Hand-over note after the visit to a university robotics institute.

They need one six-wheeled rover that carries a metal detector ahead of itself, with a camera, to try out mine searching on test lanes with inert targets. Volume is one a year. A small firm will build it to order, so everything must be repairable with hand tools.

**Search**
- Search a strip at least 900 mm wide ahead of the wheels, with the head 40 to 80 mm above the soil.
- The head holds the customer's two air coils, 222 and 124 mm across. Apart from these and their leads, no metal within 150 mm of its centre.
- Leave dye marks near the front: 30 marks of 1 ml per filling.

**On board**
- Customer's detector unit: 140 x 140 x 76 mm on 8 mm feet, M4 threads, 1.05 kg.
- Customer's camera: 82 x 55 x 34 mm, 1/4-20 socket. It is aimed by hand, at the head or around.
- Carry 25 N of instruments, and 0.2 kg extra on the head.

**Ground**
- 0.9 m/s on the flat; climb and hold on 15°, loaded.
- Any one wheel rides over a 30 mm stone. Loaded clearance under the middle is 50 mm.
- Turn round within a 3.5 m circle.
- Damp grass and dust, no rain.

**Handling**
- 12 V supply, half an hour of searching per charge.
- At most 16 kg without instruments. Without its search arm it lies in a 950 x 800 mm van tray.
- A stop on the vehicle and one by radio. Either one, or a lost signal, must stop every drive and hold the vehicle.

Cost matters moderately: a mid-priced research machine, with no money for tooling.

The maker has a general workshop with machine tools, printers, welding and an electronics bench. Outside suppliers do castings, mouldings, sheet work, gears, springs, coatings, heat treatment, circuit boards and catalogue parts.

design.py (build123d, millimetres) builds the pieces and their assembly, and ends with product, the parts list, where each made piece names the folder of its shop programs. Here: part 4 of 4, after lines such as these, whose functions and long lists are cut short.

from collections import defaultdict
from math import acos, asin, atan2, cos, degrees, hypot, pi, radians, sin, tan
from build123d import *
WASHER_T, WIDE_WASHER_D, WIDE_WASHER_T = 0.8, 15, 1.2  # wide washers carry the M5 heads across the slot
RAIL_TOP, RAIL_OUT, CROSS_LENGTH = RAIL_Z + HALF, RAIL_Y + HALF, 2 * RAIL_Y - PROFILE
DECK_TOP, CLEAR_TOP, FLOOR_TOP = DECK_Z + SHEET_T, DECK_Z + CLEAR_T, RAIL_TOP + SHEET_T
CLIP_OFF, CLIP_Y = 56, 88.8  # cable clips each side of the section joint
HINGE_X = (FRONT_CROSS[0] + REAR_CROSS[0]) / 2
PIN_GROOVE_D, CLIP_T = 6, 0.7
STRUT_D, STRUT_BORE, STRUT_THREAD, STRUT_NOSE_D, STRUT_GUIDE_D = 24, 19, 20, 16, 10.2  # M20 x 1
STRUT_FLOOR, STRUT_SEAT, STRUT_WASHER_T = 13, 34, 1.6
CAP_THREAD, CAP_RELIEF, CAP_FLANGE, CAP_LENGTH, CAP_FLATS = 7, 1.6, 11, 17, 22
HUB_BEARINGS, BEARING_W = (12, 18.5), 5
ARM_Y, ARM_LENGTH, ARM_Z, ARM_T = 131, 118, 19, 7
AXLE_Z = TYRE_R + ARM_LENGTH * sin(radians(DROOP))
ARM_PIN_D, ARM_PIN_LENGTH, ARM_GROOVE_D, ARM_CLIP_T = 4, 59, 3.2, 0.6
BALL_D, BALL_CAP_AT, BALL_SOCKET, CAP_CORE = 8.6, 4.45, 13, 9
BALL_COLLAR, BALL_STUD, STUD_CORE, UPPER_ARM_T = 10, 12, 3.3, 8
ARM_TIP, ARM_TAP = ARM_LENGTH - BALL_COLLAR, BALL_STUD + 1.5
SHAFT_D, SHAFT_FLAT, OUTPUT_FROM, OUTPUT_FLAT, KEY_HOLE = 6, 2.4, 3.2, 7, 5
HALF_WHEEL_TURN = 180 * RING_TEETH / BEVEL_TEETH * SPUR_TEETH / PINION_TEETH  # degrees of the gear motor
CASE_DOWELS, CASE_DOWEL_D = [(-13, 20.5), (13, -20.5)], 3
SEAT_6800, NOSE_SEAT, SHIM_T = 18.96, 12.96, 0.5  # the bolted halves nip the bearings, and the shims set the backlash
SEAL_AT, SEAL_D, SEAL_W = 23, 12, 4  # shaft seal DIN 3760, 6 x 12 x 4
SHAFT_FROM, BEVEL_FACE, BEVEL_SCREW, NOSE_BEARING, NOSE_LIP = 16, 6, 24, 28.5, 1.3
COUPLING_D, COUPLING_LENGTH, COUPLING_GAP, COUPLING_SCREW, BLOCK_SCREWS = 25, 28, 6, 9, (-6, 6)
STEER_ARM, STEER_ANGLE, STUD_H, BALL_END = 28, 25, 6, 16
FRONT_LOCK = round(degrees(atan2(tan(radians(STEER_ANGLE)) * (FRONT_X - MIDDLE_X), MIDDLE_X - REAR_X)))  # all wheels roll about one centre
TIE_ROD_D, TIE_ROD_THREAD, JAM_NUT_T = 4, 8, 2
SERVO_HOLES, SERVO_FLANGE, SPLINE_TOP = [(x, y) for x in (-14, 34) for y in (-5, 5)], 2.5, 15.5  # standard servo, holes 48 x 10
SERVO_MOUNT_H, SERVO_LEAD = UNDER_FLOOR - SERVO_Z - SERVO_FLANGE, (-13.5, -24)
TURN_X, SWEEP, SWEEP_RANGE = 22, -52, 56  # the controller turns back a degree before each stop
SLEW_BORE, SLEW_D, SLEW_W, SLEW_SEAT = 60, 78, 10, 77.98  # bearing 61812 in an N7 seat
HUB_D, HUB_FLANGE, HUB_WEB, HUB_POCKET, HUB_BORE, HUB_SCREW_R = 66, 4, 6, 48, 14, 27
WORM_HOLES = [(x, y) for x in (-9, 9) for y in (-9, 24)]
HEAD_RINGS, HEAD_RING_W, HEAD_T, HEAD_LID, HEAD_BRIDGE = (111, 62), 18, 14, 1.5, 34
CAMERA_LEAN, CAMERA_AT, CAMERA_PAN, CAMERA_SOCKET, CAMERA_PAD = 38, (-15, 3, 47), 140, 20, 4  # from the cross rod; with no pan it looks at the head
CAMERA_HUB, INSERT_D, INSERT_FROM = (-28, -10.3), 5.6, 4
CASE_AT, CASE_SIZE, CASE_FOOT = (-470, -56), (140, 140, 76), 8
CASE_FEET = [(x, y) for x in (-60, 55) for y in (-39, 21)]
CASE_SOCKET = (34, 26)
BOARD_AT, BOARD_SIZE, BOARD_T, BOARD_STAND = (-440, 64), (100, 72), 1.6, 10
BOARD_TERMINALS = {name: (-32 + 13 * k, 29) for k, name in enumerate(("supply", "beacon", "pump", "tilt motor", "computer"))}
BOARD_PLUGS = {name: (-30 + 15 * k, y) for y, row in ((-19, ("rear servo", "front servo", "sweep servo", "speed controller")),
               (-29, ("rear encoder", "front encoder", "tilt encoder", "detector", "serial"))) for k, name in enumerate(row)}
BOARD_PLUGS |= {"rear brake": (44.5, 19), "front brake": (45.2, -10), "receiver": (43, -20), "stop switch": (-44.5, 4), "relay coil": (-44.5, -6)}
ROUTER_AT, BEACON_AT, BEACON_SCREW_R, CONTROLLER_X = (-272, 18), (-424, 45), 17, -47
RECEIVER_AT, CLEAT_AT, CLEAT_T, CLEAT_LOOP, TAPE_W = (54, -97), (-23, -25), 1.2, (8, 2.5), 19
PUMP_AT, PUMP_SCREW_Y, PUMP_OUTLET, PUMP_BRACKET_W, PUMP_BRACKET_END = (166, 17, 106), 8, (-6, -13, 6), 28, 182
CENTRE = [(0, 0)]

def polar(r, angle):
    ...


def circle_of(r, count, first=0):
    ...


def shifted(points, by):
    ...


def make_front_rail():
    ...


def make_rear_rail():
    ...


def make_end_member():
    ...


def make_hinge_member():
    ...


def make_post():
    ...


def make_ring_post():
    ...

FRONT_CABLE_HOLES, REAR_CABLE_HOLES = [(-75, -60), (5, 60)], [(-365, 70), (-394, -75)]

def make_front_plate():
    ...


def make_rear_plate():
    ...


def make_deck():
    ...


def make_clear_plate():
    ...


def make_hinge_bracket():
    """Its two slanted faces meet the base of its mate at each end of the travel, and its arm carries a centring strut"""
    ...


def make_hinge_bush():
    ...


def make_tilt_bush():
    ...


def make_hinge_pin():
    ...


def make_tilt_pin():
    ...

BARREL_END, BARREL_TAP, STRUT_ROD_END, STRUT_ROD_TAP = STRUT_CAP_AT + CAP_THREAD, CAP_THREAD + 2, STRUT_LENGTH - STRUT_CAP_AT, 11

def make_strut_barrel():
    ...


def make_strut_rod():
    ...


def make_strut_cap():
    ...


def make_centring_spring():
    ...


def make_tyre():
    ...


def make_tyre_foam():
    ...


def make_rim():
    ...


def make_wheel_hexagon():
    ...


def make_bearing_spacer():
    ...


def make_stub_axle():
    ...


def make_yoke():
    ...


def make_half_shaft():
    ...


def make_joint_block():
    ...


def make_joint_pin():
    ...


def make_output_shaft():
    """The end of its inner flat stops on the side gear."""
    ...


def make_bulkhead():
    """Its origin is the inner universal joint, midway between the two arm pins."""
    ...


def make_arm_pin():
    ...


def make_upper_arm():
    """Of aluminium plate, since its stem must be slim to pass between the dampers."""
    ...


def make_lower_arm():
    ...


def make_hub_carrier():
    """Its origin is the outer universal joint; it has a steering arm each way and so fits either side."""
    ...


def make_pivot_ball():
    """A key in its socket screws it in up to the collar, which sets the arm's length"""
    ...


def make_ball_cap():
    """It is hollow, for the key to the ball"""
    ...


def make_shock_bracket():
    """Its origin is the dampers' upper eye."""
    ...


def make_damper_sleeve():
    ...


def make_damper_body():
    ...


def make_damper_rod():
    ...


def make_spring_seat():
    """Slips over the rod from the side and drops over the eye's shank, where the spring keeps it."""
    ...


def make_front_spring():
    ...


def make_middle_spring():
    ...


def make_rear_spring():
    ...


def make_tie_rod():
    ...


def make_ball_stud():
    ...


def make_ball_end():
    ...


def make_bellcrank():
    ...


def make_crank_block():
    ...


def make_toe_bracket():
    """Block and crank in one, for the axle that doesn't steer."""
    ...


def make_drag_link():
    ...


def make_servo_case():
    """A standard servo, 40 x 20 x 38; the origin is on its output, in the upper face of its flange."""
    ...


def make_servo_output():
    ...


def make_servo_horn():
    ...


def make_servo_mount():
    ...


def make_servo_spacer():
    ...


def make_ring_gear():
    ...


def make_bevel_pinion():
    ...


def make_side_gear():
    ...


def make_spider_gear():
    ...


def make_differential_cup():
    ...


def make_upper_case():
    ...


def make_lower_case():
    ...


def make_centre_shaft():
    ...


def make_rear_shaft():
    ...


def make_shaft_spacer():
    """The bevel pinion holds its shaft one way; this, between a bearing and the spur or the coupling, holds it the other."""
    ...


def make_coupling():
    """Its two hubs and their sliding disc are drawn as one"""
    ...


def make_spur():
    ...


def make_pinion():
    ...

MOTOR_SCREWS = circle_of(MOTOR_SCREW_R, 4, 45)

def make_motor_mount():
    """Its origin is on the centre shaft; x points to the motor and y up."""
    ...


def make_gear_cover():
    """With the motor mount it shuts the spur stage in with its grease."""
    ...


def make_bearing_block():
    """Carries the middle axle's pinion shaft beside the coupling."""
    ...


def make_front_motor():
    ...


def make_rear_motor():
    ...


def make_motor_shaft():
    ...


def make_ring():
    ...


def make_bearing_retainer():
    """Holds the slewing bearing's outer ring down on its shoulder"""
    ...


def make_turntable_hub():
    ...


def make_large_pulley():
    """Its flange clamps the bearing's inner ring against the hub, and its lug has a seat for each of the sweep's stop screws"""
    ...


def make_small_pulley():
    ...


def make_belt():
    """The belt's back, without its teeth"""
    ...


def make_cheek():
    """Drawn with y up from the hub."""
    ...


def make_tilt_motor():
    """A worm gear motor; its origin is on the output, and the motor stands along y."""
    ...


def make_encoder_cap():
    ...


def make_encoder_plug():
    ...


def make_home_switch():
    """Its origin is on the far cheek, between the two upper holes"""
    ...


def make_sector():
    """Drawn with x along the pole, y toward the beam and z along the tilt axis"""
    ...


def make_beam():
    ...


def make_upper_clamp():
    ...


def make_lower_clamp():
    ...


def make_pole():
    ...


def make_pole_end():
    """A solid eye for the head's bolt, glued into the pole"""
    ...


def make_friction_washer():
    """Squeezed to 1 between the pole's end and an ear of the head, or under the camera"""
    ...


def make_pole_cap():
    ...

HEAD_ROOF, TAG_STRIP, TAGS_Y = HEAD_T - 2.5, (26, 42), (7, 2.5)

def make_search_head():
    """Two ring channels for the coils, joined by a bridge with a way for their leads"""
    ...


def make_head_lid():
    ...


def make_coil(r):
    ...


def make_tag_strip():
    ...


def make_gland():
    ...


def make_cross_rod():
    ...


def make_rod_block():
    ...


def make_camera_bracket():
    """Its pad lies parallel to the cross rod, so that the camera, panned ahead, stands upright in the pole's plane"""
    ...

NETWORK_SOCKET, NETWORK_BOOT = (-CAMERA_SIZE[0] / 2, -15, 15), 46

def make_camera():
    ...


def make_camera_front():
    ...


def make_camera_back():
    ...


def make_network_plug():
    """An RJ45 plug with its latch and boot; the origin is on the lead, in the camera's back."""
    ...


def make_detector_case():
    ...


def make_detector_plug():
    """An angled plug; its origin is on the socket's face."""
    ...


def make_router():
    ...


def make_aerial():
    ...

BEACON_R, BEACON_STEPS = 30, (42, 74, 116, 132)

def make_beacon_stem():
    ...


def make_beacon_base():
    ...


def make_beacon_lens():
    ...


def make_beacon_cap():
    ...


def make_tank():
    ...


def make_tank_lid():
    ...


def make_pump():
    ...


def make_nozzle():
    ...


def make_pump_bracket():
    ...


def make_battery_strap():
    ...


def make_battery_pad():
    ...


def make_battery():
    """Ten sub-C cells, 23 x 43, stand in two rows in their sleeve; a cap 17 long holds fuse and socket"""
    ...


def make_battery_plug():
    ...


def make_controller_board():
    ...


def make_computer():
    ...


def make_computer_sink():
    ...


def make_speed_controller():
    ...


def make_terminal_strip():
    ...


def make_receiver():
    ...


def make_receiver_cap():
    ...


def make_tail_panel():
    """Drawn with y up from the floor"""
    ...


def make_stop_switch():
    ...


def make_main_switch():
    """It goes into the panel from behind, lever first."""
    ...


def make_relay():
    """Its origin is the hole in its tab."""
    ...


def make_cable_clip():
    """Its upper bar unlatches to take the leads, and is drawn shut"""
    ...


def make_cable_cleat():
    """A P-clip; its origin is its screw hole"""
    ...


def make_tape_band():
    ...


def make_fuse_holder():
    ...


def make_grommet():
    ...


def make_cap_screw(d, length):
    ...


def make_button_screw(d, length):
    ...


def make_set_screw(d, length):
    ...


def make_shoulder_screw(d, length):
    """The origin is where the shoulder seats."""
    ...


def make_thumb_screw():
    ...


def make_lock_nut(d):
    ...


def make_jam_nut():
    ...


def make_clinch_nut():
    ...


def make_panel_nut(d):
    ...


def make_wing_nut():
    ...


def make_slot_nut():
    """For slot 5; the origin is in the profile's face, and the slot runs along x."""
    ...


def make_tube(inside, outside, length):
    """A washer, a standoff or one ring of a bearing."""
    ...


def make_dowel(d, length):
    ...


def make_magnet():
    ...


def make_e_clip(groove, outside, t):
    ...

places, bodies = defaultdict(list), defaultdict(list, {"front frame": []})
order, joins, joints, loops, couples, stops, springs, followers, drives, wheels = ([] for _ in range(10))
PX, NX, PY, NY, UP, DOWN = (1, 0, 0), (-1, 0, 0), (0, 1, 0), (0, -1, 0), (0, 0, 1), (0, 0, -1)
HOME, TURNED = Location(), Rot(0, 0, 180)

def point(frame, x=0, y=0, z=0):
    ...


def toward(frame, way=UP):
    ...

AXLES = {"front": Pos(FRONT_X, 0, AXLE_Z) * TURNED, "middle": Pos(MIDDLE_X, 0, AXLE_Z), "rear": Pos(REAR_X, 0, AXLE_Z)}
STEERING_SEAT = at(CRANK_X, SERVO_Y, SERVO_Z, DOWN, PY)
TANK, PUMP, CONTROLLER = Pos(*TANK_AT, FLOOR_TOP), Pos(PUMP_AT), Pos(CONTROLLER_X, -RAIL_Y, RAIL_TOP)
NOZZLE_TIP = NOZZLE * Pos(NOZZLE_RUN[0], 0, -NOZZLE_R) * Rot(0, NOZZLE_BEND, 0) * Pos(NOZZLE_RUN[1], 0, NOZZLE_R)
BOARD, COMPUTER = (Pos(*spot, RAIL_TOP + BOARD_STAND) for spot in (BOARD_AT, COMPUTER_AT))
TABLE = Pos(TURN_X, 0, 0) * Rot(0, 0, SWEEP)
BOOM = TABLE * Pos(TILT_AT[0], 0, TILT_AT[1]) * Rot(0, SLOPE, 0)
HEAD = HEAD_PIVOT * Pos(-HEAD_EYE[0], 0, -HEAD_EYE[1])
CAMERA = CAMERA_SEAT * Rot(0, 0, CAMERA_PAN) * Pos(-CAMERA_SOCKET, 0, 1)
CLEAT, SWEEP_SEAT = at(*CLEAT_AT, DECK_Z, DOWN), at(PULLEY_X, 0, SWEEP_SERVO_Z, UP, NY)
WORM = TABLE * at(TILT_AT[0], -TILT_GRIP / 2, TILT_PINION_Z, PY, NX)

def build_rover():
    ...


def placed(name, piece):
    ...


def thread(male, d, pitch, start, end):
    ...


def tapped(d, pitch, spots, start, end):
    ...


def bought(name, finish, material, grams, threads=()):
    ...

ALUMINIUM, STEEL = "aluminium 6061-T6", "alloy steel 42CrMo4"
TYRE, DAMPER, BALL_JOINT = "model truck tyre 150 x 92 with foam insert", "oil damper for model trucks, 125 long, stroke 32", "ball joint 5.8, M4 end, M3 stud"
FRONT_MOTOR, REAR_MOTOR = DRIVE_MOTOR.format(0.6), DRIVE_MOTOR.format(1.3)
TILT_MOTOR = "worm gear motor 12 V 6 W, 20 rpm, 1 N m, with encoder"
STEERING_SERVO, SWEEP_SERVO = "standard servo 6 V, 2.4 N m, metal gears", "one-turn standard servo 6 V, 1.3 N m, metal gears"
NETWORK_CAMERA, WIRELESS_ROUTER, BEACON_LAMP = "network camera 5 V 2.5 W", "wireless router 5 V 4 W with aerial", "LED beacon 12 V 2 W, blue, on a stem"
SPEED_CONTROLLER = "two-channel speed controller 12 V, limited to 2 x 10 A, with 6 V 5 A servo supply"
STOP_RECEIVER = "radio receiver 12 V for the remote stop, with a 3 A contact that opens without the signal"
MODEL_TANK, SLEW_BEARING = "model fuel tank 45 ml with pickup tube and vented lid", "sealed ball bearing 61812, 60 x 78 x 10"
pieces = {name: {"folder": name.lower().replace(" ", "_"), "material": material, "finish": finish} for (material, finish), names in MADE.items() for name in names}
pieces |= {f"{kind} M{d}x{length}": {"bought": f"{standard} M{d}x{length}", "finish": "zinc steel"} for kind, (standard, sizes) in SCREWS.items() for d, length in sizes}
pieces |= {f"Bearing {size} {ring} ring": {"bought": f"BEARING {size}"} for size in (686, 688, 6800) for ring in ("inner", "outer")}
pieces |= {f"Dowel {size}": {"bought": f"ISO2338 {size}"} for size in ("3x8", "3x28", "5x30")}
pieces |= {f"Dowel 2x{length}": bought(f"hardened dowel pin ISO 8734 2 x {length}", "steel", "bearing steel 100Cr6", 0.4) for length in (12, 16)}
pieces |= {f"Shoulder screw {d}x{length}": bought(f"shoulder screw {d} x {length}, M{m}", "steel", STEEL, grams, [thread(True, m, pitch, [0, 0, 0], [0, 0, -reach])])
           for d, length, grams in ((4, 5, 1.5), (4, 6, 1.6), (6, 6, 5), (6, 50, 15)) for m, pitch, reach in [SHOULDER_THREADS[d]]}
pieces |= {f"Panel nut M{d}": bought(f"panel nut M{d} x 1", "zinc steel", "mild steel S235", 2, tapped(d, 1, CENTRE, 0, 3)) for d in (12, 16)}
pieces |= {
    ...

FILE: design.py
    "Heat-set insert M3": bought("knurled heat-set insert M3 x 5.7", "brass", "brass C360", 0.3, tapped(3, 0.5, CENTRE, 0, 5.7)),
    "Heat-set insert M4": bought("knurled heat-set insert M4 x 4.7", "brass", "brass C360", 0.5, tapped(4, 0.7, CENTRE, 0, 4.7)),
    "Grommet": bought("cable grommet for a 14 mm hole", "black rubber", "rubber", 1),
    "Cable clip": bought("self-adhesive flat cable clip, 26 wide", "black plastic", "PA6", 1.5),
    "Cable cleat": bought("nylon P-clip for a 2.5 mm lead", "black plastic", "PA6", 0.3),
    "Tape band": bought("PVC tape, 19 wide", "#e02a22 plastic", "PVC", 0.8),
    "Bearing 61812 inner ring": bought(SLEW_BEARING, "steel", "bearing steel 100Cr6", 48),
    "Bearing 61812 outer ring": bought(SLEW_BEARING, "steel", "bearing steel 100Cr6", 57),
    "Tyre": bought(TYRE, "black rubber", "rubber NR", 190),
    "Tyre foam": bought(TYRE, "grey foam", "foam", 15),
    "Damper body": bought(DAMPER, "black plastic", "PA6-GF30", 10),
    "Damper rod": bought(DAMPER, "blackened steel", "hardened shaft steel", 6),
    "Pivot ball": bought("pivot ball 8.6 with hexagon socket and M4 stud", "steel", STEEL, 4, [thread(True, 4, 0.7, [0, 0, -BALL_COLLAR], [0, 0, -BALL_COLLAR - BALL_STUD])]),
    "Ball cap": bought("hollow pivot ball cap M10 x 1 with nylon locking patch", "aluminium", ALUMINIUM, 1.4, [thread(True, 10, 1, [0, 0, 8], [0, 0, 0])]),
    "Ball stud": bought(BALL_JOINT, "steel", STEEL, 1.4, [thread(True, 3, 0.5, [0, 0, -STUD_H], [0, 0, -STUD_H - 5.5])]),
    "Ball end": bought(BALL_JOINT, "black plastic", "PA6", 0.5, [thread(False, 4, 0.7, [0, BALL_END, 0], [0, BALL_END - TIE_ROD_THREAD - 1, 0])]),
    "Ring gear": bought("case-hardened bevel ring gear for model trucks, module 1, 40 teeth", "steel", "case-hardening steel 16MnCr5", 36),
    "Bevel pinion": bought("case-hardened bevel pinion, module 1, 16 teeth, bore 6", "steel", "case-hardening steel 16MnCr5", 9, [thread(False, 4, 0.7, [6.5, 0, BEVEL_SCREW], [3, 0, BEVEL_SCREW])]),
    "Side gear": bought("differential side gear, module 1, 16 teeth", "steel", "sintered steel", 5),
    "Spider gear": bought("differential spider gear, module 1, 10 teeth", "steel", "sintered steel", 1.5),
    "Coupling": bought("Oldham coupling 25 x 28, bores 6, 4 N m", "aluminium", ALUMINIUM, 30,
                       [thread(False, 4, 0.7, [COUPLING_D / 2, 0, z], [SHAFT_D / 2, 0, z]) for z in (-COUPLING_SCREW, COUPLING_SCREW)]),
    "Front motor": bought(FRONT_MOTOR, "zinc steel", "steel DC01", 385, tapped(3, 0.5, MOTOR_SCREWS, 0, -7)),
    "Front motor shaft": bought(FRONT_MOTOR, "steel", "steel C45", 6),
    "Rear motor": bought(REAR_MOTOR, "zinc steel", "steel DC01", 410, tapped(3, 0.5, MOTOR_SCREWS, 0, -7)),
    "Rear motor shaft": bought(REAR_MOTOR, "steel", "steel C45", 6),
    "Steering servo": bought(STEERING_SERVO, "black plastic", "PA6-GF30", 58),
    "Steering servo output": bought(STEERING_SERVO, "brass", "brass C360", 3, tapped(3, 0.5, CENTRE, SPLINE_TOP, SPLINE_TOP - 7)),
    "Servo horn": bought("aluminium servo horn, 25 teeth", "aluminium", ALUMINIUM, 3),
    "Sweep servo": bought(SWEEP_SERVO, "black plastic", "PA6-GF30", 55),
    "Sweep servo output": bought(SWEEP_SERVO, "brass", "brass C360", 3, tapped(3, 0.5, CENTRE, SPLINE_TOP, SPLINE_TOP - 7)),
    "Small pulley": bought("timing pulley T2.5, 20 teeth, for a servo spline", "aluminium", ALUMINIUM, 7),
    "Belt": bought("timing belt 10 T2.5 / 265", "#c9a94a plastic", "TPU", 4),
    "Tilt motor": bought(TILT_MOTOR, "zinc steel", "zinc", 140, tapped(3, 0.5, WORM_HOLES, 0, -7)),
    "Tilt motor shaft": bought(TILT_MOTOR, "steel", "steel C45", 6),
    "Encoder cap": bought(TILT_MOTOR, "#f2581c plastic", "ABS", 5),
    "Encoder plug": bought(TILT_MOTOR, "white plastic", "PA6", 1),
    "Home switch": bought("flange-mounted Hall sensor 5 V with lead", "black plastic", "PA6", 3),
    "Pole cap": bought("vinyl end cap for 18 mm tube", "black plastic", "PVC", 2),
    "Transmit coil": bought("air coil of enamelled copper wire, 222 across", "copper", "copper", 75),
    "Receive coil": bought("air coil of enamelled copper wire, 124 across", "copper", "copper", 42),
    "Tag strip": bought("terminal strip with four solder tags", "#8a5a2b plastic", "phenolic laminate", 1),
    "Gland": bought("nylon cable gland M12 x 1.5 for 3 to 6.5 mm, IP68", "black plastic", "PA6", 4, [thread(True, 12, 1.5, [0, 0, 0], [0, 0, -8])]),
    "Gland nut": bought("nylon lock nut M12 x 1.5", "black plastic", "PA6", 1, tapped(12, 1.5, CENTRE, 0, 3)),
    "Friction washer": bought("rubber friction washer 17 x 6.3 x 1.2", "black rubber", "rubber EPDM", 0.3),
    "Nylon bolt": bought("nylon cap screw M6x40", "black plastic", "PA6", 2, [thread(True, 6, 1, [0, 0, -16], [0, 0, -40])]),
    "Nylon wing nut": bought("nylon wing nut M6", "black plastic", "PA6", 1, tapped(6, 1, CENTRE, 0, 8)),
    "Thumb screw": bought("knurled thumb screw M5x12", "black plastic", "mild steel S235", 5, [thread(True, 5, 0.8, [0, 0, 0], [0, 0, -12])]),
    "Tripod screw": bought("tripod screw 1/4-20 UNC x 10 with nylon thread lock patch", "steel", "stainless steel 304", 5, [thread(True, 6.35, 1.27, [0, 0, 0], [0, 0, -10])]),
    "Camera": bought(NETWORK_CAMERA, "#d6d4cc plastic", "ABS", 140, tapped(6.35, 1.27, [(CAMERA_SOCKET, 0)], 0, 7)),
    "Camera front": bought(NETWORK_CAMERA, "#6e6a6a plastic", "ABS", 20),
    "Camera back": bought(NETWORK_CAMERA, "#8c8884 plastic", "ABS", 17),
    "Network plug": bought("RJ45 plug with boot", "#f2e03a plastic", "PC", 4),
    "Detector case": bought("metal detector electronics unit 6 V 1 W with its own cells", "#4b522c paint", "aluminium A380", 1050,
                            tapped(4, 0.7, CASE_FEET, 0, 10) + [thread(True, 18, 1, *([CASE_SOCKET[0], y - CASE_SIZE[1] / 2, CASE_SOCKET[1]] for y in (12, 8)))]),
    "Detector plug": bought("angled round plug M18 with boot", "black plastic", "PA6", 30, [thread(False, 18, 1, [0, 3.5, 0], [0, 0, 0])]),
    "Router": bought(WIRELESS_ROUTER, "white plastic", "ABS", 130),
    "Aerial": bought(WIRELESS_ROUTER, "white plastic", "ABS", 10),
    "Beacon stem": bought(BEACON_LAMP, "aluminium", "aluminium A380", 35, tapped(4, 0.7, circle_of(BEACON_SCREW_R, 2), 0, 7)),
    "Beacon base": bought(BEACON_LAMP, "black plastic", "PA6", 45),
    "Beacon lens": bought(BEACON_LAMP, "#0a6e9c plastic", "PC", 45),
    "Beacon cap": bought(BEACON_LAMP, "black plastic", "PA6", 12),
    "Tank": bought(MODEL_TANK, "#f0e9d2 plastic", "HDPE", 16),
    "Tank lid": bought(MODEL_TANK, "#fa7a48 plastic", "HDPE", 3),
    "Pump": bought("self-priming gear pump 12 V 12 W, 0.25 l/min, with check valve and relief return", "black plastic", "PA6-GF30", 70, tapped(3, 0.5, [(3, s * PUMP_SCREW_Y) for s in (-1, 1)], 0, 7)),
    "Nozzle": bought("polyurethane tube 3 x 2, 58 long", "grey plastic", "TPU", 0.3),  # it bends aside when it is knocked
    "Battery": bought("NiMH battery pack 12 V 4.5 Ah, ten sub-C cells, with 30 A fuse and XT60 socket", "black plastic", "PVC", 660),
    "Battery pad": bought("self-adhesive foam strip 18 x 3, 110 long", "grey foam", "foam", 1),
    "Battery plug": bought("XT60 plug, 30 A", "black plastic", "PA6", 4),
    "Computer": bought("single-board computer 12 V 6 W with 5 V outlet", "#23301f plastic", "FR4", 90),
    "Computer heat sink": bought("extruded heat sink 84 x 74 x 26", "aluminium", "aluminium 6063-T6", 110),
    "Speed controller": bought(SPEED_CONTROLLER, "#e8362c plastic", "ABS", 55),
    "Terminal strip": bought(SPEED_CONTROLLER, "#e6cc62 plastic", "PA6", 12),
    "Receiver": bought(STOP_RECEIVER, "#4a3a30 plastic", "ABS", 12),
    "Receiver cap": bought(STOP_RECEIVER, "#d8442c plastic", "ABS", 5),
    "Stop switch": bought("latching stop switch 16 mm, 12 V 3 A", "red plastic", "PA6", 22, [thread(True, 16, 1, [0, 0, 0], [0, 0, -10])]),
    "Main switch": bought("toggle switch 12 V 25 A, M12 bush", "black plastic", "PA6", 22, [thread(True, 12, 1, [0, 0, 0], [0, 0, -7])]),
    "Relay": bought("mini relay 12 V 40 A with tab and coil diode", "black plastic", "PA6", 34),
    "Fuse holder": bought("panel fuse holder with 20 A slow fuse 6.3 x 32", "black plastic", "PA6", 10, [thread(True, 12, 1, [0, 0, 0], [0, 0, -10])]),
}
pieces["Lower arm"]["threads"] = [thread(False, 4, 0.7, [0, ARM_TIP, 0], [0, ARM_TIP - ARM_TAP, 0])]
pieces["Hub carrier"]["threads"] = [thread(False, CAP_CORE + 1, 1, [0, BALL_SOCKET, z], [0, 3, z]) for z in (-ARM_Z, ARM_Z)]
pieces["Strut barrel"]["threads"] = tapped(STRUT_THREAD, 1, CENTRE, BARREL_END, BARREL_END - BARREL_TAP)
pieces["Strut cap"]["threads"] = [thread(True, STRUT_THREAD, 1, [0, 0, CAP_THREAD - CAP_RELIEF], [0, 0, 0])]


# ---------------------------------------------------------------- Cables and hoses


def on(body, *spots, frame=HOME):
    """Points on one body, each as x, y, z and perhaps a direction."""
    return [(body, Vector(point(frame, *spot[:3])), spot[3:] and Vector(toward(frame, spot[3]))) for spot in spots]


def front(*spots):
    return on("front frame", *spots)


def rear(*spots):
    return on("rear frame", *spots)


def cable(d, colour, *stretches):
    run, through = sum(stretches, []), []
    for k, (body, spot, way) in enumerate(run):
        chords = [(b[1] - a[1]).normalized() for a, b in zip(run, run[1:])][max(k - 1, 0):k + 1]
        through.append([body, [round(v, 1) for v in spot], [round(v, 3) for v in (sum(chords, Vector()) if way == () else way).normalized()]])
    return {"d": d, "finish": f"{colour} plastic", "through": through}


def plug(name, pole=0):
    x, y = BOARD_PLUGS[name]
    return on("rear frame", *[(x + 1.25 * pole, y, z, UP) for z in (BOARD_T + 1, 12)], frame=BOARD)


def terminal(name, pole=0):
    x, y = BOARD_TERMINALS[name]
    return on("rear frame", (x + 2.5 * pole, y, 5, PY), (x + 2.5 * pole, y + 7, 5, PY), frame=BOARD)


def over_hinge(y):
    """A hump that gives slack over the section joint."""
    return rear((HINGE_X - CLIP_OFF - 7, y, FLOOR_TOP + 4, PX), (HINGE_X - CLIP_OFF + 6, y, FLOOR_TOP + 4, PX), (HINGE_X - 32, y, FLOOR_TOP + 12, (1, 0, 1.4))) + \
        front((HINGE_X + 32, y, FLOOR_TOP + 12, (1, 0, -1.4)), (HINGE_X + CLIP_OFF - 6, y, FLOOR_TOP + 4, PX), (HINGE_X + CLIP_OFF + 7, y, FLOOR_TOP + 4, PX))


def spare_loop(dz):
    return [(x, y, CLEAR_TOP + z + dz) for x, y, z in ((-356, 44, 5), (-338, 66, 3), (-292, 66, 3), (-274, 83, 3), (-292, 100, 3), (-350, 96, 3), (-376, 64, 6), (-368, 28, 24))]


def down_through(section, hole, dx=0, dy=0):
    return section(*[(hole[0] + dx, hole[1] + dy, z, DOWN) for z in (FLOOR_TOP + 3, RAIL_TOP - 2)])


def servo_lead(body, seat):
    x, z = SERVO_LEAD
    return on(body, (x - 5, 0, z, PX), (x, 0, z, PX), frame=seat)


RED, BLACK, ORANGE, YELLOW, GREY, HOSE = "#c8321e", "black", "#f07c3a", "#f2e03a", "#b8ae90", "#d8b548"

# Rails, all from the 12 V battery through its plug, the 20 A fuse and the main switch
#   12 V board, on 1.5 mm2: J1 and its 7 A fuse; 2.3 A for computer, beacon and stop chain, and the tilt and pump rail.
#   Stop chain, 1 A: from the board's rail through the stop switch (J17) and the remote stop's contact (J18), which opens without the signal,
#     to the relay's coil (J19) and both brakes (J15, J16). Either stop drops the relay and closes the brakes, and the rolling motors can't feed it.
#   12 V drives, on 2.5 mm2: the relay, then the speed controller; 2 x 5 A running, 2 x 10 A at most.
#   12 V tilt and pump, 2.9 A at most: through Q4, which conducts only while the stop chain is live, and a 4 A fuse.
#   6 V, 5 A: from the speed controller through J6 to the three servos, so the stops cut them too.
#   5 V, 1.5 A: from the computer to router and camera. 5 V, 0.1 A: from the board's Nano to the encoders and the home switch.
# Drive motors: the speed controller's two channels, commanded through J6; their encoders on J10 and J11. Q3 closes their brakes for parking.
# Steering servos on J7 and J8, sweep servo on J9. Tilt motor: bridge U1, terminal J4; its encoder and home switch on J12.
# At power-up the pole rises until the home switch trips. The board senses the stop chain.
# Pump: Q1 and J3. Beacon: Q2 and J2. Detector: its own cells, its signal on J13. Computer: J5, and its serial line on J14.
# Plugs: latching JST VH for the stop contacts (J17, J18), JST PH for detector and serial line (J13, J14), JST XH for the rest.
# The supply's wires and the coils' leads are single; every other lead has two or more cores and is drawn as one
cables = [
    # Battery, fuse, main switch, relay, speed controller and back
    cable(3, RED, rear((-376, -98, 159.6, NY), (-384, -115, 150), (-408, -117, 135, NX), (-458, -106, 135), (-486, -64, 135), (-552, -62, 135, NX), (-574, -67, 151, UP))),
    cable(3, RED, rear((-563, -67, 156, PX), (-550, -51, 161), (-569, -35, 165.4, NX))),
    cable(3, RED, rear((-569, -36, 146.6, PX), (-552, -16, 141), (-551, 39.6, 138, PY))),
    cable(3, RED, rear((-551, 39.6, 154, NY), (-547, -6, 162), (-549, -56, 142), (-530, -74, 135, PX), (-490, -71, 135), (-464, -117, 134), (-400, -124, 134), (-330, -121, 138),
                       (-288, -116, 146), (-312, -119, 168), (-334, -124, 162), (-312, -123, 146), (-262, -112, 140)),
          over_hinge(-100), front((-76, -91, 145), (-57, -106, 149, NY))),
    cable(3, BLACK, rear((-376, -98, 152.4, NY), (-360, -114, 148), (-295, -110, 137)), over_hinge(-96), front((-74, -85, 145), (-53, -106, 149, NY))),
    # Stop chain: stop switch, receiver, relay coil, rear and front brake
    cable(3, RED, plug("stop switch"), rear((-500, 62, 168), (-540, 22, 170), (-556, 2, 160), (-571, -3, 156, NX))),
    cable(2.5, RED, plug("receiver"), rear((-380, 54, 170), (-340, 72, 168)), over_hinge(82),
          front((-66, 50, 146), (-14, -52, 164), (-10, -92, 162), (8, -108, 152), (26, -94, 160), (8, -76, 152), (14, -88, 140), (38, -90, 138, PX))),
    cable(2.5, RED, plug("relay coil", -1), rear((-500, 50, 164), (-524, 33, 152), (-546, 31.6, 146, NX))),
    cable(2.5, BLACK, plug("relay coil", 1), rear((-498, 57, 168), (-524, 52, 154), (-546, 48.4, 146, NX))),
    cable(2.5, RED, plug("rear brake"), rear((-379, 76, 168)), down_through(rear, REAR_CABLE_HOLES[0], 2, -2), rear((-350, 48, 106), (-369, 32, AXLE_Z + 8, NX))),
    cable(2.5, RED, plug("front brake"), rear((-380, 63, 166), (-340, 76, 164)), over_hinge(86), front((-78, 56, 140), (-76, -40, 146)),
          down_through(front, FRONT_CABLE_HOLES[0], 0, 2.5), front((-74, -56, 112), (-73, -43, AXLE_Z + 8.7, (0, 1, -0.8)))),
    # The board's supply
    cable(2.5, RED, terminal("supply", 1), rear((-482, 116, 141), (-503, 100, 141), (-515, 62, 138), (-546, 40, 138, NX))),
    cable(2.5, BLACK, terminal("supply", -1), rear((-466, 120, 158), (-402, 112, 172), (-381, 72, 188), (-377, 30, 180, NY), (-377, -86, 180, NY),
                                                   (-376, -112, 166, DOWN), (-376, -98, 152.4, PY))),
    # Speed controller: commands and servo supply, front motor, rear motor
    cable(3, ORANGE, plug("speed controller"), rear((-410, 48, 178), (-346, 38, 187), (-322, -8, 178), (-320, -62, 154), (-292, -82, 146)),
          over_hinge(-84), front((-62, -77, 139), (-36, -88, 146), (-39, -106, 149, NY))),
    cable(4, RED, front((-48, -106, 149, PY), (-56, -76, 156)), down_through(front, FRONT_CABLE_HOLES[0], 0, -2), front((-68, -68, 103), (-60, -46, AXLE_Z, PY))),
    cable(4, BLACK, rear((-369, 26, AXLE_Z, PX), (-354, 6, 96), (-378, -50, 102), (*REAR_CABLE_HOLES[1], 126, UP), (*REAR_CABLE_HOLES[1], 152, UP),
                         (-384, -97, 174), (-350, -102, 172), (-310, -94, 160), (-270, -76, 152)),
          over_hinge(-78), front((-88, -74, 152), (-62, -66, 168), (-43, -82, 160), (-43, -106, 149, NY))),
    # Encoders and servos
    cable(2.5, BLACK, plug("rear encoder"), rear((-456, 54, 174), (-394, 74, 170)), down_through(rear, REAR_CABLE_HOLES[0], 2, 2), rear((-352, 54, 102), (-369, 38, AXLE_Z, NX))),
    cable(2, ORANGE, plug("rear servo"), rear((-458, 64, 167), (-394, 68, 163)), down_through(rear, REAR_CABLE_HOLES[0], -2, -2),
          rear((-382, 56, 119), (-452, -56, 121), (-486, -98, 124, NX)), servo_lead("rear frame", AXLES["rear"] * STEERING_SEAT)),
    cable(2.5, BLACK, plug("front encoder"), rear((-440, 54, 184), (-340, 80, 164)), over_hinge(90), front((-22, 62, 147)),
          down_through(front, FRONT_CABLE_HOLES[1], -2, -2), front((-12, 44, 117), (-46, 16, 121), (-56, -20, 124), (-66, -32, AXLE_Z + 14, DOWN))),
    cable(2, ORANGE, plug("front servo"), rear((-448, 66, 180), (-340, 85, 158)), over_hinge(93), front((-16, 68, 151)),
          down_through(front, FRONT_CABLE_HOLES[1], 2, 2), front((14, 76, 118), (31, 98, 124, PX)), servo_lead("front frame", AXLES["front"] * STEERING_SEAT)),
    cable(2, ORANGE, plug("sweep servo"), rear((-430, 72, 174), (-340, 90, 162)), over_hinge(96), front((-76, 80, 156), (-58, -14, 188)),
          on("front frame", *[(x, *CLEAT_LOOP, PX) for x in (-5, 5)], frame=CLEAT), front((50, 4, 178), (92, 29, 166, PX)), servo_lead("front frame", SWEEP_SEAT)),
    # Tilt motor and its encoder, with their spare length hanging in loops; the home switch shares the encoder's plug
    cable(2, RED, terminal("tilt motor"), rear((-418, 118, 152), (-350, 106, 150), (-330, 50, 146), (-328, -64, 144), (-298, -91, 138)), over_hinge(-92),
          front((-60, -96, 135), (-18, -98, 138), (-12, -126, 138), (-14, -140, 108), (8, -140, 88), (28, -140, 106), (33, -136, 135),
                (44, -133, 175), (47, -127, 205), (32, -98, 222)), on("turntable", (-6, 20, -42), (-6, 22, -24, UP), frame=WORM)),
    cable(2.5, ORANGE, plug("tilt encoder"), rear((-422, 28, 186), (-348, 14, 186), (-328, -18, 168), (-316, -62, 186), (-280, -66, 193), (-252, -70, 176),
                                                   (-276, -76, 162), (-304, -78, 170), (-322, -76, 156), (-296, -87, 142)), over_hinge(-88),
          front((-40, -82, 135), (10, -84, 140), (36, -108, 148), (24, -134, 132), (8, -138, 114), (-6, -135, 132), (-8, -124, 168), (-22, -130, 202), (-30, -104, 226)),
          on("turntable", (-14, 30, -38), (-13, 37, -19, UP), frame=WORM)),
    cable(2, BLACK, on("turntable", (3, 19, 24, NY), (14, 7, 23), (25, 5, 12), (24, 14, -20), (4, 36, -33), (-13, 43, -19, UP), frame=WORM)),
    # Pump, beacon, detector signal, computer supply and serial line
    cable(3, BLACK, terminal("pump"), rear((-432, 114, 139), (-300, 110, 138)), over_hinge(100), front((70, 96, 136), (135, 68, 138), (160, 55, 131), (166, 39, 128, NY))),
    cable(3, BLACK, terminal("beacon"), rear((-459, 112, 158, UP), (-452, 96, 184), (-430, 58, 190), (*BEACON_AT, CLEAR_TOP, UP), (*BEACON_AT, CLEAR_TOP + BEACON_STEPS[0], UP))),
    cable(2.5, BLACK, plug("detector"), rear((-426, 14, 168, NY))),
    cable(3, RED, terminal("computer"), rear((-406, 112, 145), (-346, 94, 143), (-320, 50, 168), (-308.5, 18, 151, DOWN))),
    cable(2.5, GREY, plug("serial"), rear((-396, 36, 174), (-332, 28, 181), (-308.5, 8, 151, DOWN))),
    # Network leads and 5 V for router and camera; those to the pole have a spare loop on the clear plate, which the sweep draws out
    cable(4, GREY, rear((-218, -17, 150, PX), (-200, 4, 156), *[(*shifted([polar(36, 90 * k)], (-236, 82))[0], 160 + 1.5 * k) for k in range(11)],
                        (-296, 50, 190), (-346, 36, 194), (-370, 12, 195), (-362, -2, 210), (-334, 8, 214, PX))),
    cable(2, BLACK, rear((-308.5, -28, 151, UP), (-340, -24, 190), (-350, -16, 205), (-336, -12, 212, PX))),
    cable(2, "#4a4038", rear((-308.5, -38, 151, UP), (-346, -32, 190), (-366, -6, 208), *spare_loop(3), (-348, 26, 244), (-257, 26, 250), (-150, 0, 276)),
          on("camera case", (-80, 3, -22), (-64, 12, 15), (-50, 14, 20, PX), frame=CAMERA)),
    cable(5, YELLOW, rear((-334, 26, 214, NX), *spare_loop(0), (-334, 10, 244, PX), (-257, 10, 251), (-125, -14, 275)),
          on("turntable", (20, -92, 334), frame=TABLE), on("camera case", (-NETWORK_BOOT, 0, 0, PX), frame=CAMERA * Pos(NETWORK_SOCKET))),
    # Search head to detector, wound round the pole
    cable(6, BLACK, rear((-423, -136, 222, (0.2, -0.05, 1)), (-398, -148, 294), (-416, -131, 324), (-430, -98, 294), (-414, -42, 252), (-384, -5, 234), (-368, 58, 224),
                         (-290, 78, 224), (-180, 92, 226)),
          front((-32, 56, 262)),
          on("boom", (32, 36, 14), (45, 18, 52), (48, -6, 58), (53, -26, 44), (76, -29, 34), (112, -28, 36), (151, -22, 46), (190, -7, 58), (230, 7, 58), (280, 13.5, 46),
             (320, 7, 34), (360, -7, 34), (400, -13.5, 46), (440, -10, 58), (484, -2, 92), frame=BOOM),
          on("search head", (0, 0, HEAD_T + 34, DOWN), (0, 0, HEAD_T - 8, DOWN), frame=HEAD)),
    # Its four cores to the tag strip, and the coils' leads
    *[cable(1.2, colour, on("search head", (0, y / 4, HEAD_T - 8, (1, 0, -2)), (10, y / 2, 3.5), (TAG_STRIP[0], y, HEAD_ROOF - 2, PX), frame=HEAD))
      for tag in TAGS_Y for colour, y in ((RED, tag), (BLACK, -tag))],

    *[cable(1.2, colour, on("search head", (TAG_STRIP[1], s * y, HEAD_ROOF - 2), (HEAD_RINGS[1] - 8, s * y, low), (r - 2.7, s * y, HEAD_ROOF - 2), frame=HEAD))
      for r, y, low in zip(HEAD_RINGS, TAGS_Y, (5, 9)) for colour, s in ((RED, 1), (BLACK, -1))],
    # Dye from tank to pump, and the pump's relief hose back to the lid
    cable(5, HOSE, front((140, 0, 162, PY), (138, 28, 162, PY), (153, 46, 165, PX), (168, 32, 168, NY), (166, 17, 152, DOWN))),
    cable(4, HOSE, front((178, 17, 143, PX), (206, 26, 150), (214, 46, 150), (140, 86, 152), (116, 56, 172), (125, 8, 194, NY), (125, -7, 181, DOWN))),
]


if __name__ == "__main__":
    build_rover()
    assembly = Compound(children=[
        *placed("Front rail", make_front_rail()),  # Front rail
        *placed("Rear rail", make_rear_rail()),  # Rear rail
        *placed("End member", make_end_member()),  # End member
        *placed("Hinge member", make_hinge_member()),  # Hinge member
        *placed("Post", make_post()),  # Post
        *placed("Ring post", make_ring_post()),  # Ring post
        *placed("Beam", make_beam()),  # Beam
        *placed("Front plate", make_front_plate()),  # Front plate
        *placed("Rear plate", make_rear_plate()),  # Rear plate
        *placed("Deck", make_deck()),  # Deck
        *placed("Tail panel", make_tail_panel()),  # Tail panel
        *placed("Pump bracket", make_pump_bracket()),  # Pump bracket
        *placed("Bearing retainer", make_bearing_retainer()),  # Bearing retainer
        *placed("Battery strap", make_battery_strap()),  # Battery strap
        *placed("Hinge bracket", make_hinge_bracket()),  # Hinge bracket
        *placed("Bulkhead", make_bulkhead()),  # Bulkhead
        *placed("Shock bracket", make_shock_bracket()),  # Shock bracket
        *placed("Bellcrank", make_bellcrank()),  # Bellcrank
        *placed("Crank block", make_crank_block()),  # Crank block
        *placed("Toe bracket", make_toe_bracket()),  # Toe bracket
        *placed("Drag link", make_drag_link()),  # Drag link
        *placed("Wheel hexagon", make_wheel_hexagon()),  # Wheel hexagon
        *placed("Differential cup", make_differential_cup()),  # Differential cup
        *placed("Motor mount", make_motor_mount()),  # Motor mount
        *placed("Ring", make_ring()),  # Ring
        *placed("Turntable hub", make_turntable_hub()),  # Turntable hub
        *placed("Cheek", make_cheek()),  # Cheek
        *placed("Sector", make_sector()),  # Sector
        *placed("Upper clamp", make_upper_clamp()),  # Upper clamp
        *placed("Lower clamp", make_lower_clamp()),  # Lower clamp
        *placed("Rod block", make_rod_block()),  # Rod block
        *placed("Bearing block", make_bearing_block()),  # Bearing block
        *placed("Strut rod", make_strut_rod()),  # Strut rod
        *placed("Strut barrel", make_strut_barrel()),  # Strut barrel
        *placed("Strut cap", make_strut_cap()),  # Strut cap
        *placed("Clear plate", make_clear_plate()),  # Clear plate
        *placed("Hinge bush", make_hinge_bush()),  # Hinge bush
        *placed("Tilt bush", make_tilt_bush()),  # Tilt bush
        *placed("Damper sleeve", make_damper_sleeve()),  # Damper sleeve
        *placed("Tie rod", make_tie_rod()),  # Tie rod
        *placed("Joint block", make_joint_block()),  # Joint block
        *placed("Bearing spacer", make_bearing_spacer()),  # Bearing spacer
        *placed("Shaft spacer", make_shaft_spacer()),  # Shaft spacer
        *placed("Spur", make_spur()),  # Spur
        *placed("Hinge pin", make_hinge_pin()),  # Hinge pin
        *placed("Tilt pin", make_tilt_pin()),  # Tilt pin
        *placed("Arm pin", make_arm_pin()),  # Arm pin
        *placed("Cross rod", make_cross_rod()),  # Cross rod
        *placed("Pinion", make_pinion()),  # Pinion
        *placed("Joint pin", make_joint_pin()),  # Joint pin
        *placed("Output shaft", make_output_shaft()),  # Output shaft
        *placed("Centre shaft", make_centre_shaft()),  # Centre shaft
        *placed("Rear shaft", make_rear_shaft()),  # Rear shaft
        *placed("Stub axle", make_stub_axle()),  # Stub axle
        *placed("Yoke", make_yoke()),  # Yoke
        *placed("Half shaft", make_half_shaft()),  # Half shaft
        *placed("Front spring", make_front_spring()),  # Front spring
        *placed("Middle spring", make_middle_spring()),  # Middle spring
        *placed("Rear spring", make_rear_spring()),  # Rear spring
        *placed("Centring spring", make_centring_spring()),  # Centring spring
        *placed("Upper arm", make_upper_arm()),  # Upper arm
        *placed("Lower arm", make_lower_arm()),  # Lower arm
        *placed("Hub carrier", make_hub_carrier()),  # Hub carrier
        *placed("Spring seat", make_spring_seat()),  # Spring seat
        *placed("Upper case", make_upper_case()),  # Upper case
        *placed("Lower case", make_lower_case()),  # Lower case
        *placed("Gear cover", make_gear_cover()),  # Gear cover
        *placed("Servo mount", make_servo_mount()),  # Servo mount
        *placed("Servo spacer", make_servo_spacer()),  # Servo spacer
        *placed("Large pulley", make_large_pulley()),  # Large pulley
        *placed("Camera bracket", make_camera_bracket()),  # Camera bracket
        *placed("Pole end", make_pole_end()),  # Pole end
        *placed("Search head", make_search_head()),  # Search head
        *placed("Head lid", make_head_lid()),  # Head lid
        *placed("Rim", make_rim()),  # Rim
        *placed("Pole", make_pole()),  # Pole
        *placed("Controller board", make_controller_board()),  # Controller board
        *placed("Cap screw M2x8", make_cap_screw(2, 8)),  # Cap screw M2x8
        *placed("Cap screw M3x10", make_cap_screw(3, 10)),  # Cap screw M3x10
        *placed("Cap screw M3x12", make_cap_screw(3, 12)),  # Cap screw M3x12
        *placed("Cap screw M3x40", make_cap_screw(3, 40)),  # Cap screw M3x40
        *placed("Cap screw M3x45", make_cap_screw(3, 45)),  # Cap screw M3x45
        *placed("Cap screw M4x6", make_cap_screw(4, 6)),  # Cap screw M4x6
        *placed("Cap screw M4x8", make_cap_screw(4, 8)),  # Cap screw M4x8
        *placed("Cap screw M4x20", make_cap_screw(4, 20)),  # Cap screw M4x20
        *placed("Button screw M3x8", make_button_screw(3, 8)),  # Button screw M3x8
        *placed("Button screw M3x10", make_button_screw(3, 10)),  # Button screw M3x10
        *placed("Button screw M3x14", make_button_screw(3, 14)),  # Button screw M3x14
        *placed("Button screw M3x20", make_button_screw(3, 20)),  # Button screw M3x20
        *placed("Button screw M4x8", make_button_screw(4, 8)),  # Button screw M4x8
        *placed("Button screw M4x10", make_button_screw(4, 10)),  # Button screw M4x10
        *placed("Button screw M4x18", make_button_screw(4, 18)),  # Button screw M4x18
        *placed("Button screw M4x30", make_button_screw(4, 30)),  # Button screw M4x30
        *placed("Button screw M5x12", make_button_screw(5, 12)),  # Button screw M5x12
        *placed("Button screw M5x20", make_button_screw(5, 20)),  # Button screw M5x20
        *placed("Button screw M5x30", make_button_screw(5, 30)),  # Button screw M5x30
        *placed("Set screw M4x5", make_set_screw(4, 5)),  # Set screw M4x5
        *placed("Set screw M5x5", make_set_screw(5, 5)),  # Set screw M5x5
        *placed("Bearing 686 inner ring", make_tube(6, 8.2, BEARING_W)),  # Bearing 686 inner ring
        *placed("Bearing 686 outer ring", make_tube(8.4, 13, BEARING_W)),  # Bearing 686 outer ring
        *placed("Bearing 688 inner ring", make_tube(8, 10.6, BEARING_W)),  # Bearing 688 inner ring
        *placed("Bearing 688 outer ring", make_tube(10.8, 16, BEARING_W)),  # Bearing 688 outer ring
        *placed("Bearing 6800 inner ring", make_tube(10, 12.9, BEARING_W)),  # Bearing 6800 inner ring
        *placed("Bearing 6800 outer ring", make_tube(13.1, 19, BEARING_W)),  # Bearing 6800 outer ring
        *placed("Dowel 3x8", make_dowel(CASE_DOWEL_D, 8)),  # Dowel 3x8
        *placed("Dowel 3x28", make_dowel(3, 28)),  # Dowel 3x28
        *placed("Dowel 5x30", make_dowel(5, 30)),  # Dowel 5x30
        *placed("Dowel 2x12", make_dowel(2, 12)),  # Dowel 2x12
        *placed("Dowel 2x16", make_dowel(2, 16)),  # Dowel 2x16
        *placed("Shoulder screw 4x5", make_shoulder_screw(4, 5)),  # Shoulder screw 4x5
        *placed("Shoulder screw 4x6", make_shoulder_screw(4, 6)),  # Shoulder screw 4x6
        *placed("Shoulder screw 6x6", make_shoulder_screw(6, 6)),  # Shoulder screw 6x6
        *placed("Shoulder screw 6x50", make_shoulder_screw(6, 50)),  # Shoulder screw 6x50
        *placed("Panel nut M12", make_panel_nut(12)),  # Panel nut M12
        *placed("Panel nut M16", make_panel_nut(16)),  # Panel nut M16
        *placed("Lock nut M3", make_lock_nut(3)),  # Lock nut M3
        *placed("Lock nut M5", make_lock_nut(5)),  # Lock nut M5
        *placed("Jam nut", make_jam_nut()),  # Jam nut
        *placed("Clinch nut", make_clinch_nut()),  # Clinch nut
        *placed("Washer M4", make_tube(4.3, 9, WASHER_T)),  # Washer M4
        *placed("Washer M5", make_tube(5.3, 10, 1)),  # Washer M5
        *placed("Wide washer M5", make_tube(5.3, WIDE_WASHER_D, WIDE_WASHER_T)),  # Wide washer M5
        *placed("Wide washer M6", make_tube(6.4, 18, STRUT_WASHER_T)),  # Wide washer M6
        *placed("Thrust washer", make_tube(3.05, 6, SHIM_T)),  # Thrust washer
        *placed("Bearing shim", make_tube(15, 18.9, SHIM_T)),  # Bearing shim
        *placed("Shaft seal", make_tube(SHAFT_D, SEAL_D, SEAL_W)),  # Shaft seal
        *placed("Magnet", make_magnet()),  # Magnet
        *placed("E-clip 3.2", make_e_clip(ARM_GROOVE_D, 7, ARM_CLIP_T)),  # E-clip 3.2
        *placed("E-clip 6", make_e_clip(PIN_GROOVE_D, 12, CLIP_T)),  # E-clip 6
        *placed("Standoff", make_tube(3, 4.2, BOARD_STAND)),  # Standoff
        *placed("Slot nut", make_slot_nut()),  # Slot nut
        *placed("Heat-set insert M3", make_tube(3, 4.2, 5.7)),  # Heat-set insert M3
        *placed("Heat-set insert M4", make_tube(4, INSERT_D, 4.7)),  # Heat-set insert M4
        *placed("Grommet", make_grommet()),  # Grommet
        *placed("Cable clip", make_cable_clip()),  # Cable clip
        *placed("Cable cleat", make_cable_cleat()),  # Cable cleat
        *placed("Tape band", make_tape_band()),  # Tape band
        *placed("Bearing 61812 inner ring", make_tube(SLEW_BORE, HUB_D, SLEW_W)),  # Bearing 61812 inner ring
        *placed("Bearing 61812 outer ring", make_tube(HUB_D + 0.2, SLEW_D, SLEW_W)),  # Bearing 61812 outer ring
        *placed("Tyre", make_tyre()),  # Tyre
        *placed("Tyre foam", make_tyre_foam()),  # Tyre foam
        *placed("Damper body", make_damper_body()),  # Damper body
        *placed("Damper rod", make_damper_rod()),  # Damper rod
        *placed("Pivot ball", make_pivot_ball()),  # Pivot ball
        *placed("Ball cap", make_ball_cap()),  # Ball cap
        *placed("Ball stud", make_ball_stud()),  # Ball stud
        *placed("Ball end", make_ball_end()),  # Ball end
        *placed("Ring gear", make_ring_gear()),  # Ring gear
        *placed("Bevel pinion", make_bevel_pinion()),  # Bevel pinion
        *placed("Side gear", make_side_gear()),  # Side gear
        *placed("Spider gear", make_spider_gear()),  # Spider gear
        *placed("Coupling", make_coupling()),  # Coupling
        *placed("Front motor", make_front_motor()),  # Front motor
        *placed("Front motor shaft", make_motor_shaft()),  # Front motor shaft
        *placed("Rear motor", make_rear_motor()),  # Rear motor
        *placed("Rear motor shaft", make_motor_shaft()),  # Rear motor shaft
        *placed("Steering servo", make_servo_case()),  # Steering servo
        *placed("Steering servo output", make_servo_output()),  # Steering servo output
        *placed("Servo horn", make_servo_horn()),  # Servo horn
        *placed("Sweep servo", make_servo_case()),  # Sweep servo
        *placed("Sweep servo output", make_servo_output()),  # Sweep servo output
        *placed("Small pulley", make_small_pulley()),  # Small pulley
        *placed("Belt", make_belt()),  # Belt
        *placed("Tilt motor", make_tilt_motor()),  # Tilt motor
        *placed("Tilt motor shaft", make_motor_shaft()),  # Tilt motor shaft
        *placed("Encoder cap", make_encoder_cap()),  # Encoder cap
        *placed("Encoder plug", make_encoder_plug()),  # Encoder plug
        *placed("Home switch", make_home_switch()),  # Home switch
        *placed("Pole cap", make_pole_cap()),  # Pole cap
        *placed("Transmit coil", make_coil(HEAD_RINGS[0])),  # Transmit coil
        *placed("Receive coil", make_coil(HEAD_RINGS[1])),  # Receive coil
        *placed("Tag strip", make_tag_strip()),  # Tag strip
        *placed("Gland", make_gland()),  # Gland
        *placed("Gland nut", make_panel_nut(12)),  # Gland nut
        *placed("Friction washer", make_friction_washer()),  # Friction washer
        *placed("Nylon bolt", make_cap_screw(6, 40)),  # Nylon bolt
        *placed("Nylon wing nut", make_wing_nut()),  # Nylon wing nut
        *placed("Thumb screw", make_thumb_screw()),  # Thumb screw
        *placed("Tripod screw", make_cap_screw(6.35, 10)),  # Tripod screw
        *placed("Camera", make_camera()),  # Camera
        *placed("Camera front", make_camera_front()),  # Camera front
        *placed("Camera back", make_camera_back()),  # Camera back
        *placed("Network plug", make_network_plug()),  # Network plug
        *placed("Detector case", make_detector_case()),  # Detector case
        *placed("Detector plug", make_detector_plug()),  # Detector plug
        *placed("Router", make_router()),  # Router
        *placed("Aerial", make_aerial()),  # Aerial
        *placed("Beacon stem", make_beacon_stem()),  # Beacon stem
        *placed("Beacon base", make_beacon_base()),  # Beacon base
        *placed("Beacon lens", make_beacon_lens()),  # Beacon lens
        *placed("Beacon cap", make_beacon_cap()),  # Beacon cap
        *placed("Tank", make_tank()),  # Tank
        *placed("Tank lid", make_tank_lid()),  # Tank lid
        *placed("Pump", make_pump()),  # Pump
        *placed("Nozzle", make_nozzle()),  # Nozzle
        *placed("Battery", make_battery()),  # Battery
        *placed("Battery pad", make_battery_pad()),  # Battery pad
        *placed("Battery plug", make_battery_plug()),  # Battery plug
        *placed("Computer", make_computer()),  # Computer
        *placed("Computer heat sink", make_computer_sink()),  # Computer heat sink
        *placed("Speed controller", make_speed_controller()),  # Speed controller
        *placed("Terminal strip", make_terminal_strip()),  # Terminal strip
        *placed("Receiver", make_receiver()),  # Receiver
        *placed("Receiver cap", make_receiver_cap()),  # Receiver cap
        *placed("Stop switch", make_stop_switch()),  # Stop switch
        *placed("Main switch", make_main_switch()),  # Main switch
        *placed("Relay", make_relay()),  # Relay
        *placed("Fuse holder", make_fuse_holder()),  # Fuse holder
    ])

    level = {j["name"]: 0 for j in joints if j["name"].endswith(("suspension", "pitch"))}
    product = {
        "name": "Six-wheeled mine-searching rover",
        "yearly": 1,
        "pieces": pieces,
        "bodies": bodies,
        "joins": joins,
        "joints": joints,
        "loops": loops,
        "couples": couples,
        "stops": stops,
        "springs": springs,
        "followers": followers,
        "drives": drives,
        "tools": [{"on": "Search head-1", "at": point(HEAD), "payload_kg": 0.2}],
        "rolls": {"along": [1, 0, 0], "wheels": wheels, "driven_by": "middle left wheel"},
        "carries": [{"on": ["Rear plate-1"], "newtons": 25}],
        "cables": cables,
        "order": order,
        "show": [
            {"move": {"sweep": -2 * SWEEP, "camera pan": -CAMERA_PAN}, "seconds": 1.8},
            {"move": {**level, "sweep": -SWEEP, "front drive": -HALF_WHEEL_TURN, "rear drive": HALF_WHEEL_TURN}, "seconds": 1.4},
            {"move": {**level, "pole tilt": 25, "camera tilt": 20, "front steering": FRONT_LOCK, "rear steering": -STEER_ANGLE}, "seconds": 1.3},
            {"move": {**level, "front steering": -FRONT_LOCK, "rear steering": STEER_ANGLE, "middle right suspension": 18}, "seconds": 0.8},
            {"move": {**level, "front steering": 0, "rear steering": 0, "pole tilt": 0, "camera tilt": 0, "camera pan": 0, "sweep": 0}, "seconds": 1.3},
        ],
        "spec": {"grams": 12000, "volts": 12,  # the mass is an estimate
                 "flows": [{"of": "water", "bar": 0.5, "in": point(TANK, z=10), "out": point(NOZZLE_TIP, -1), "bore": 1.5}]},  # with marking dye
    }
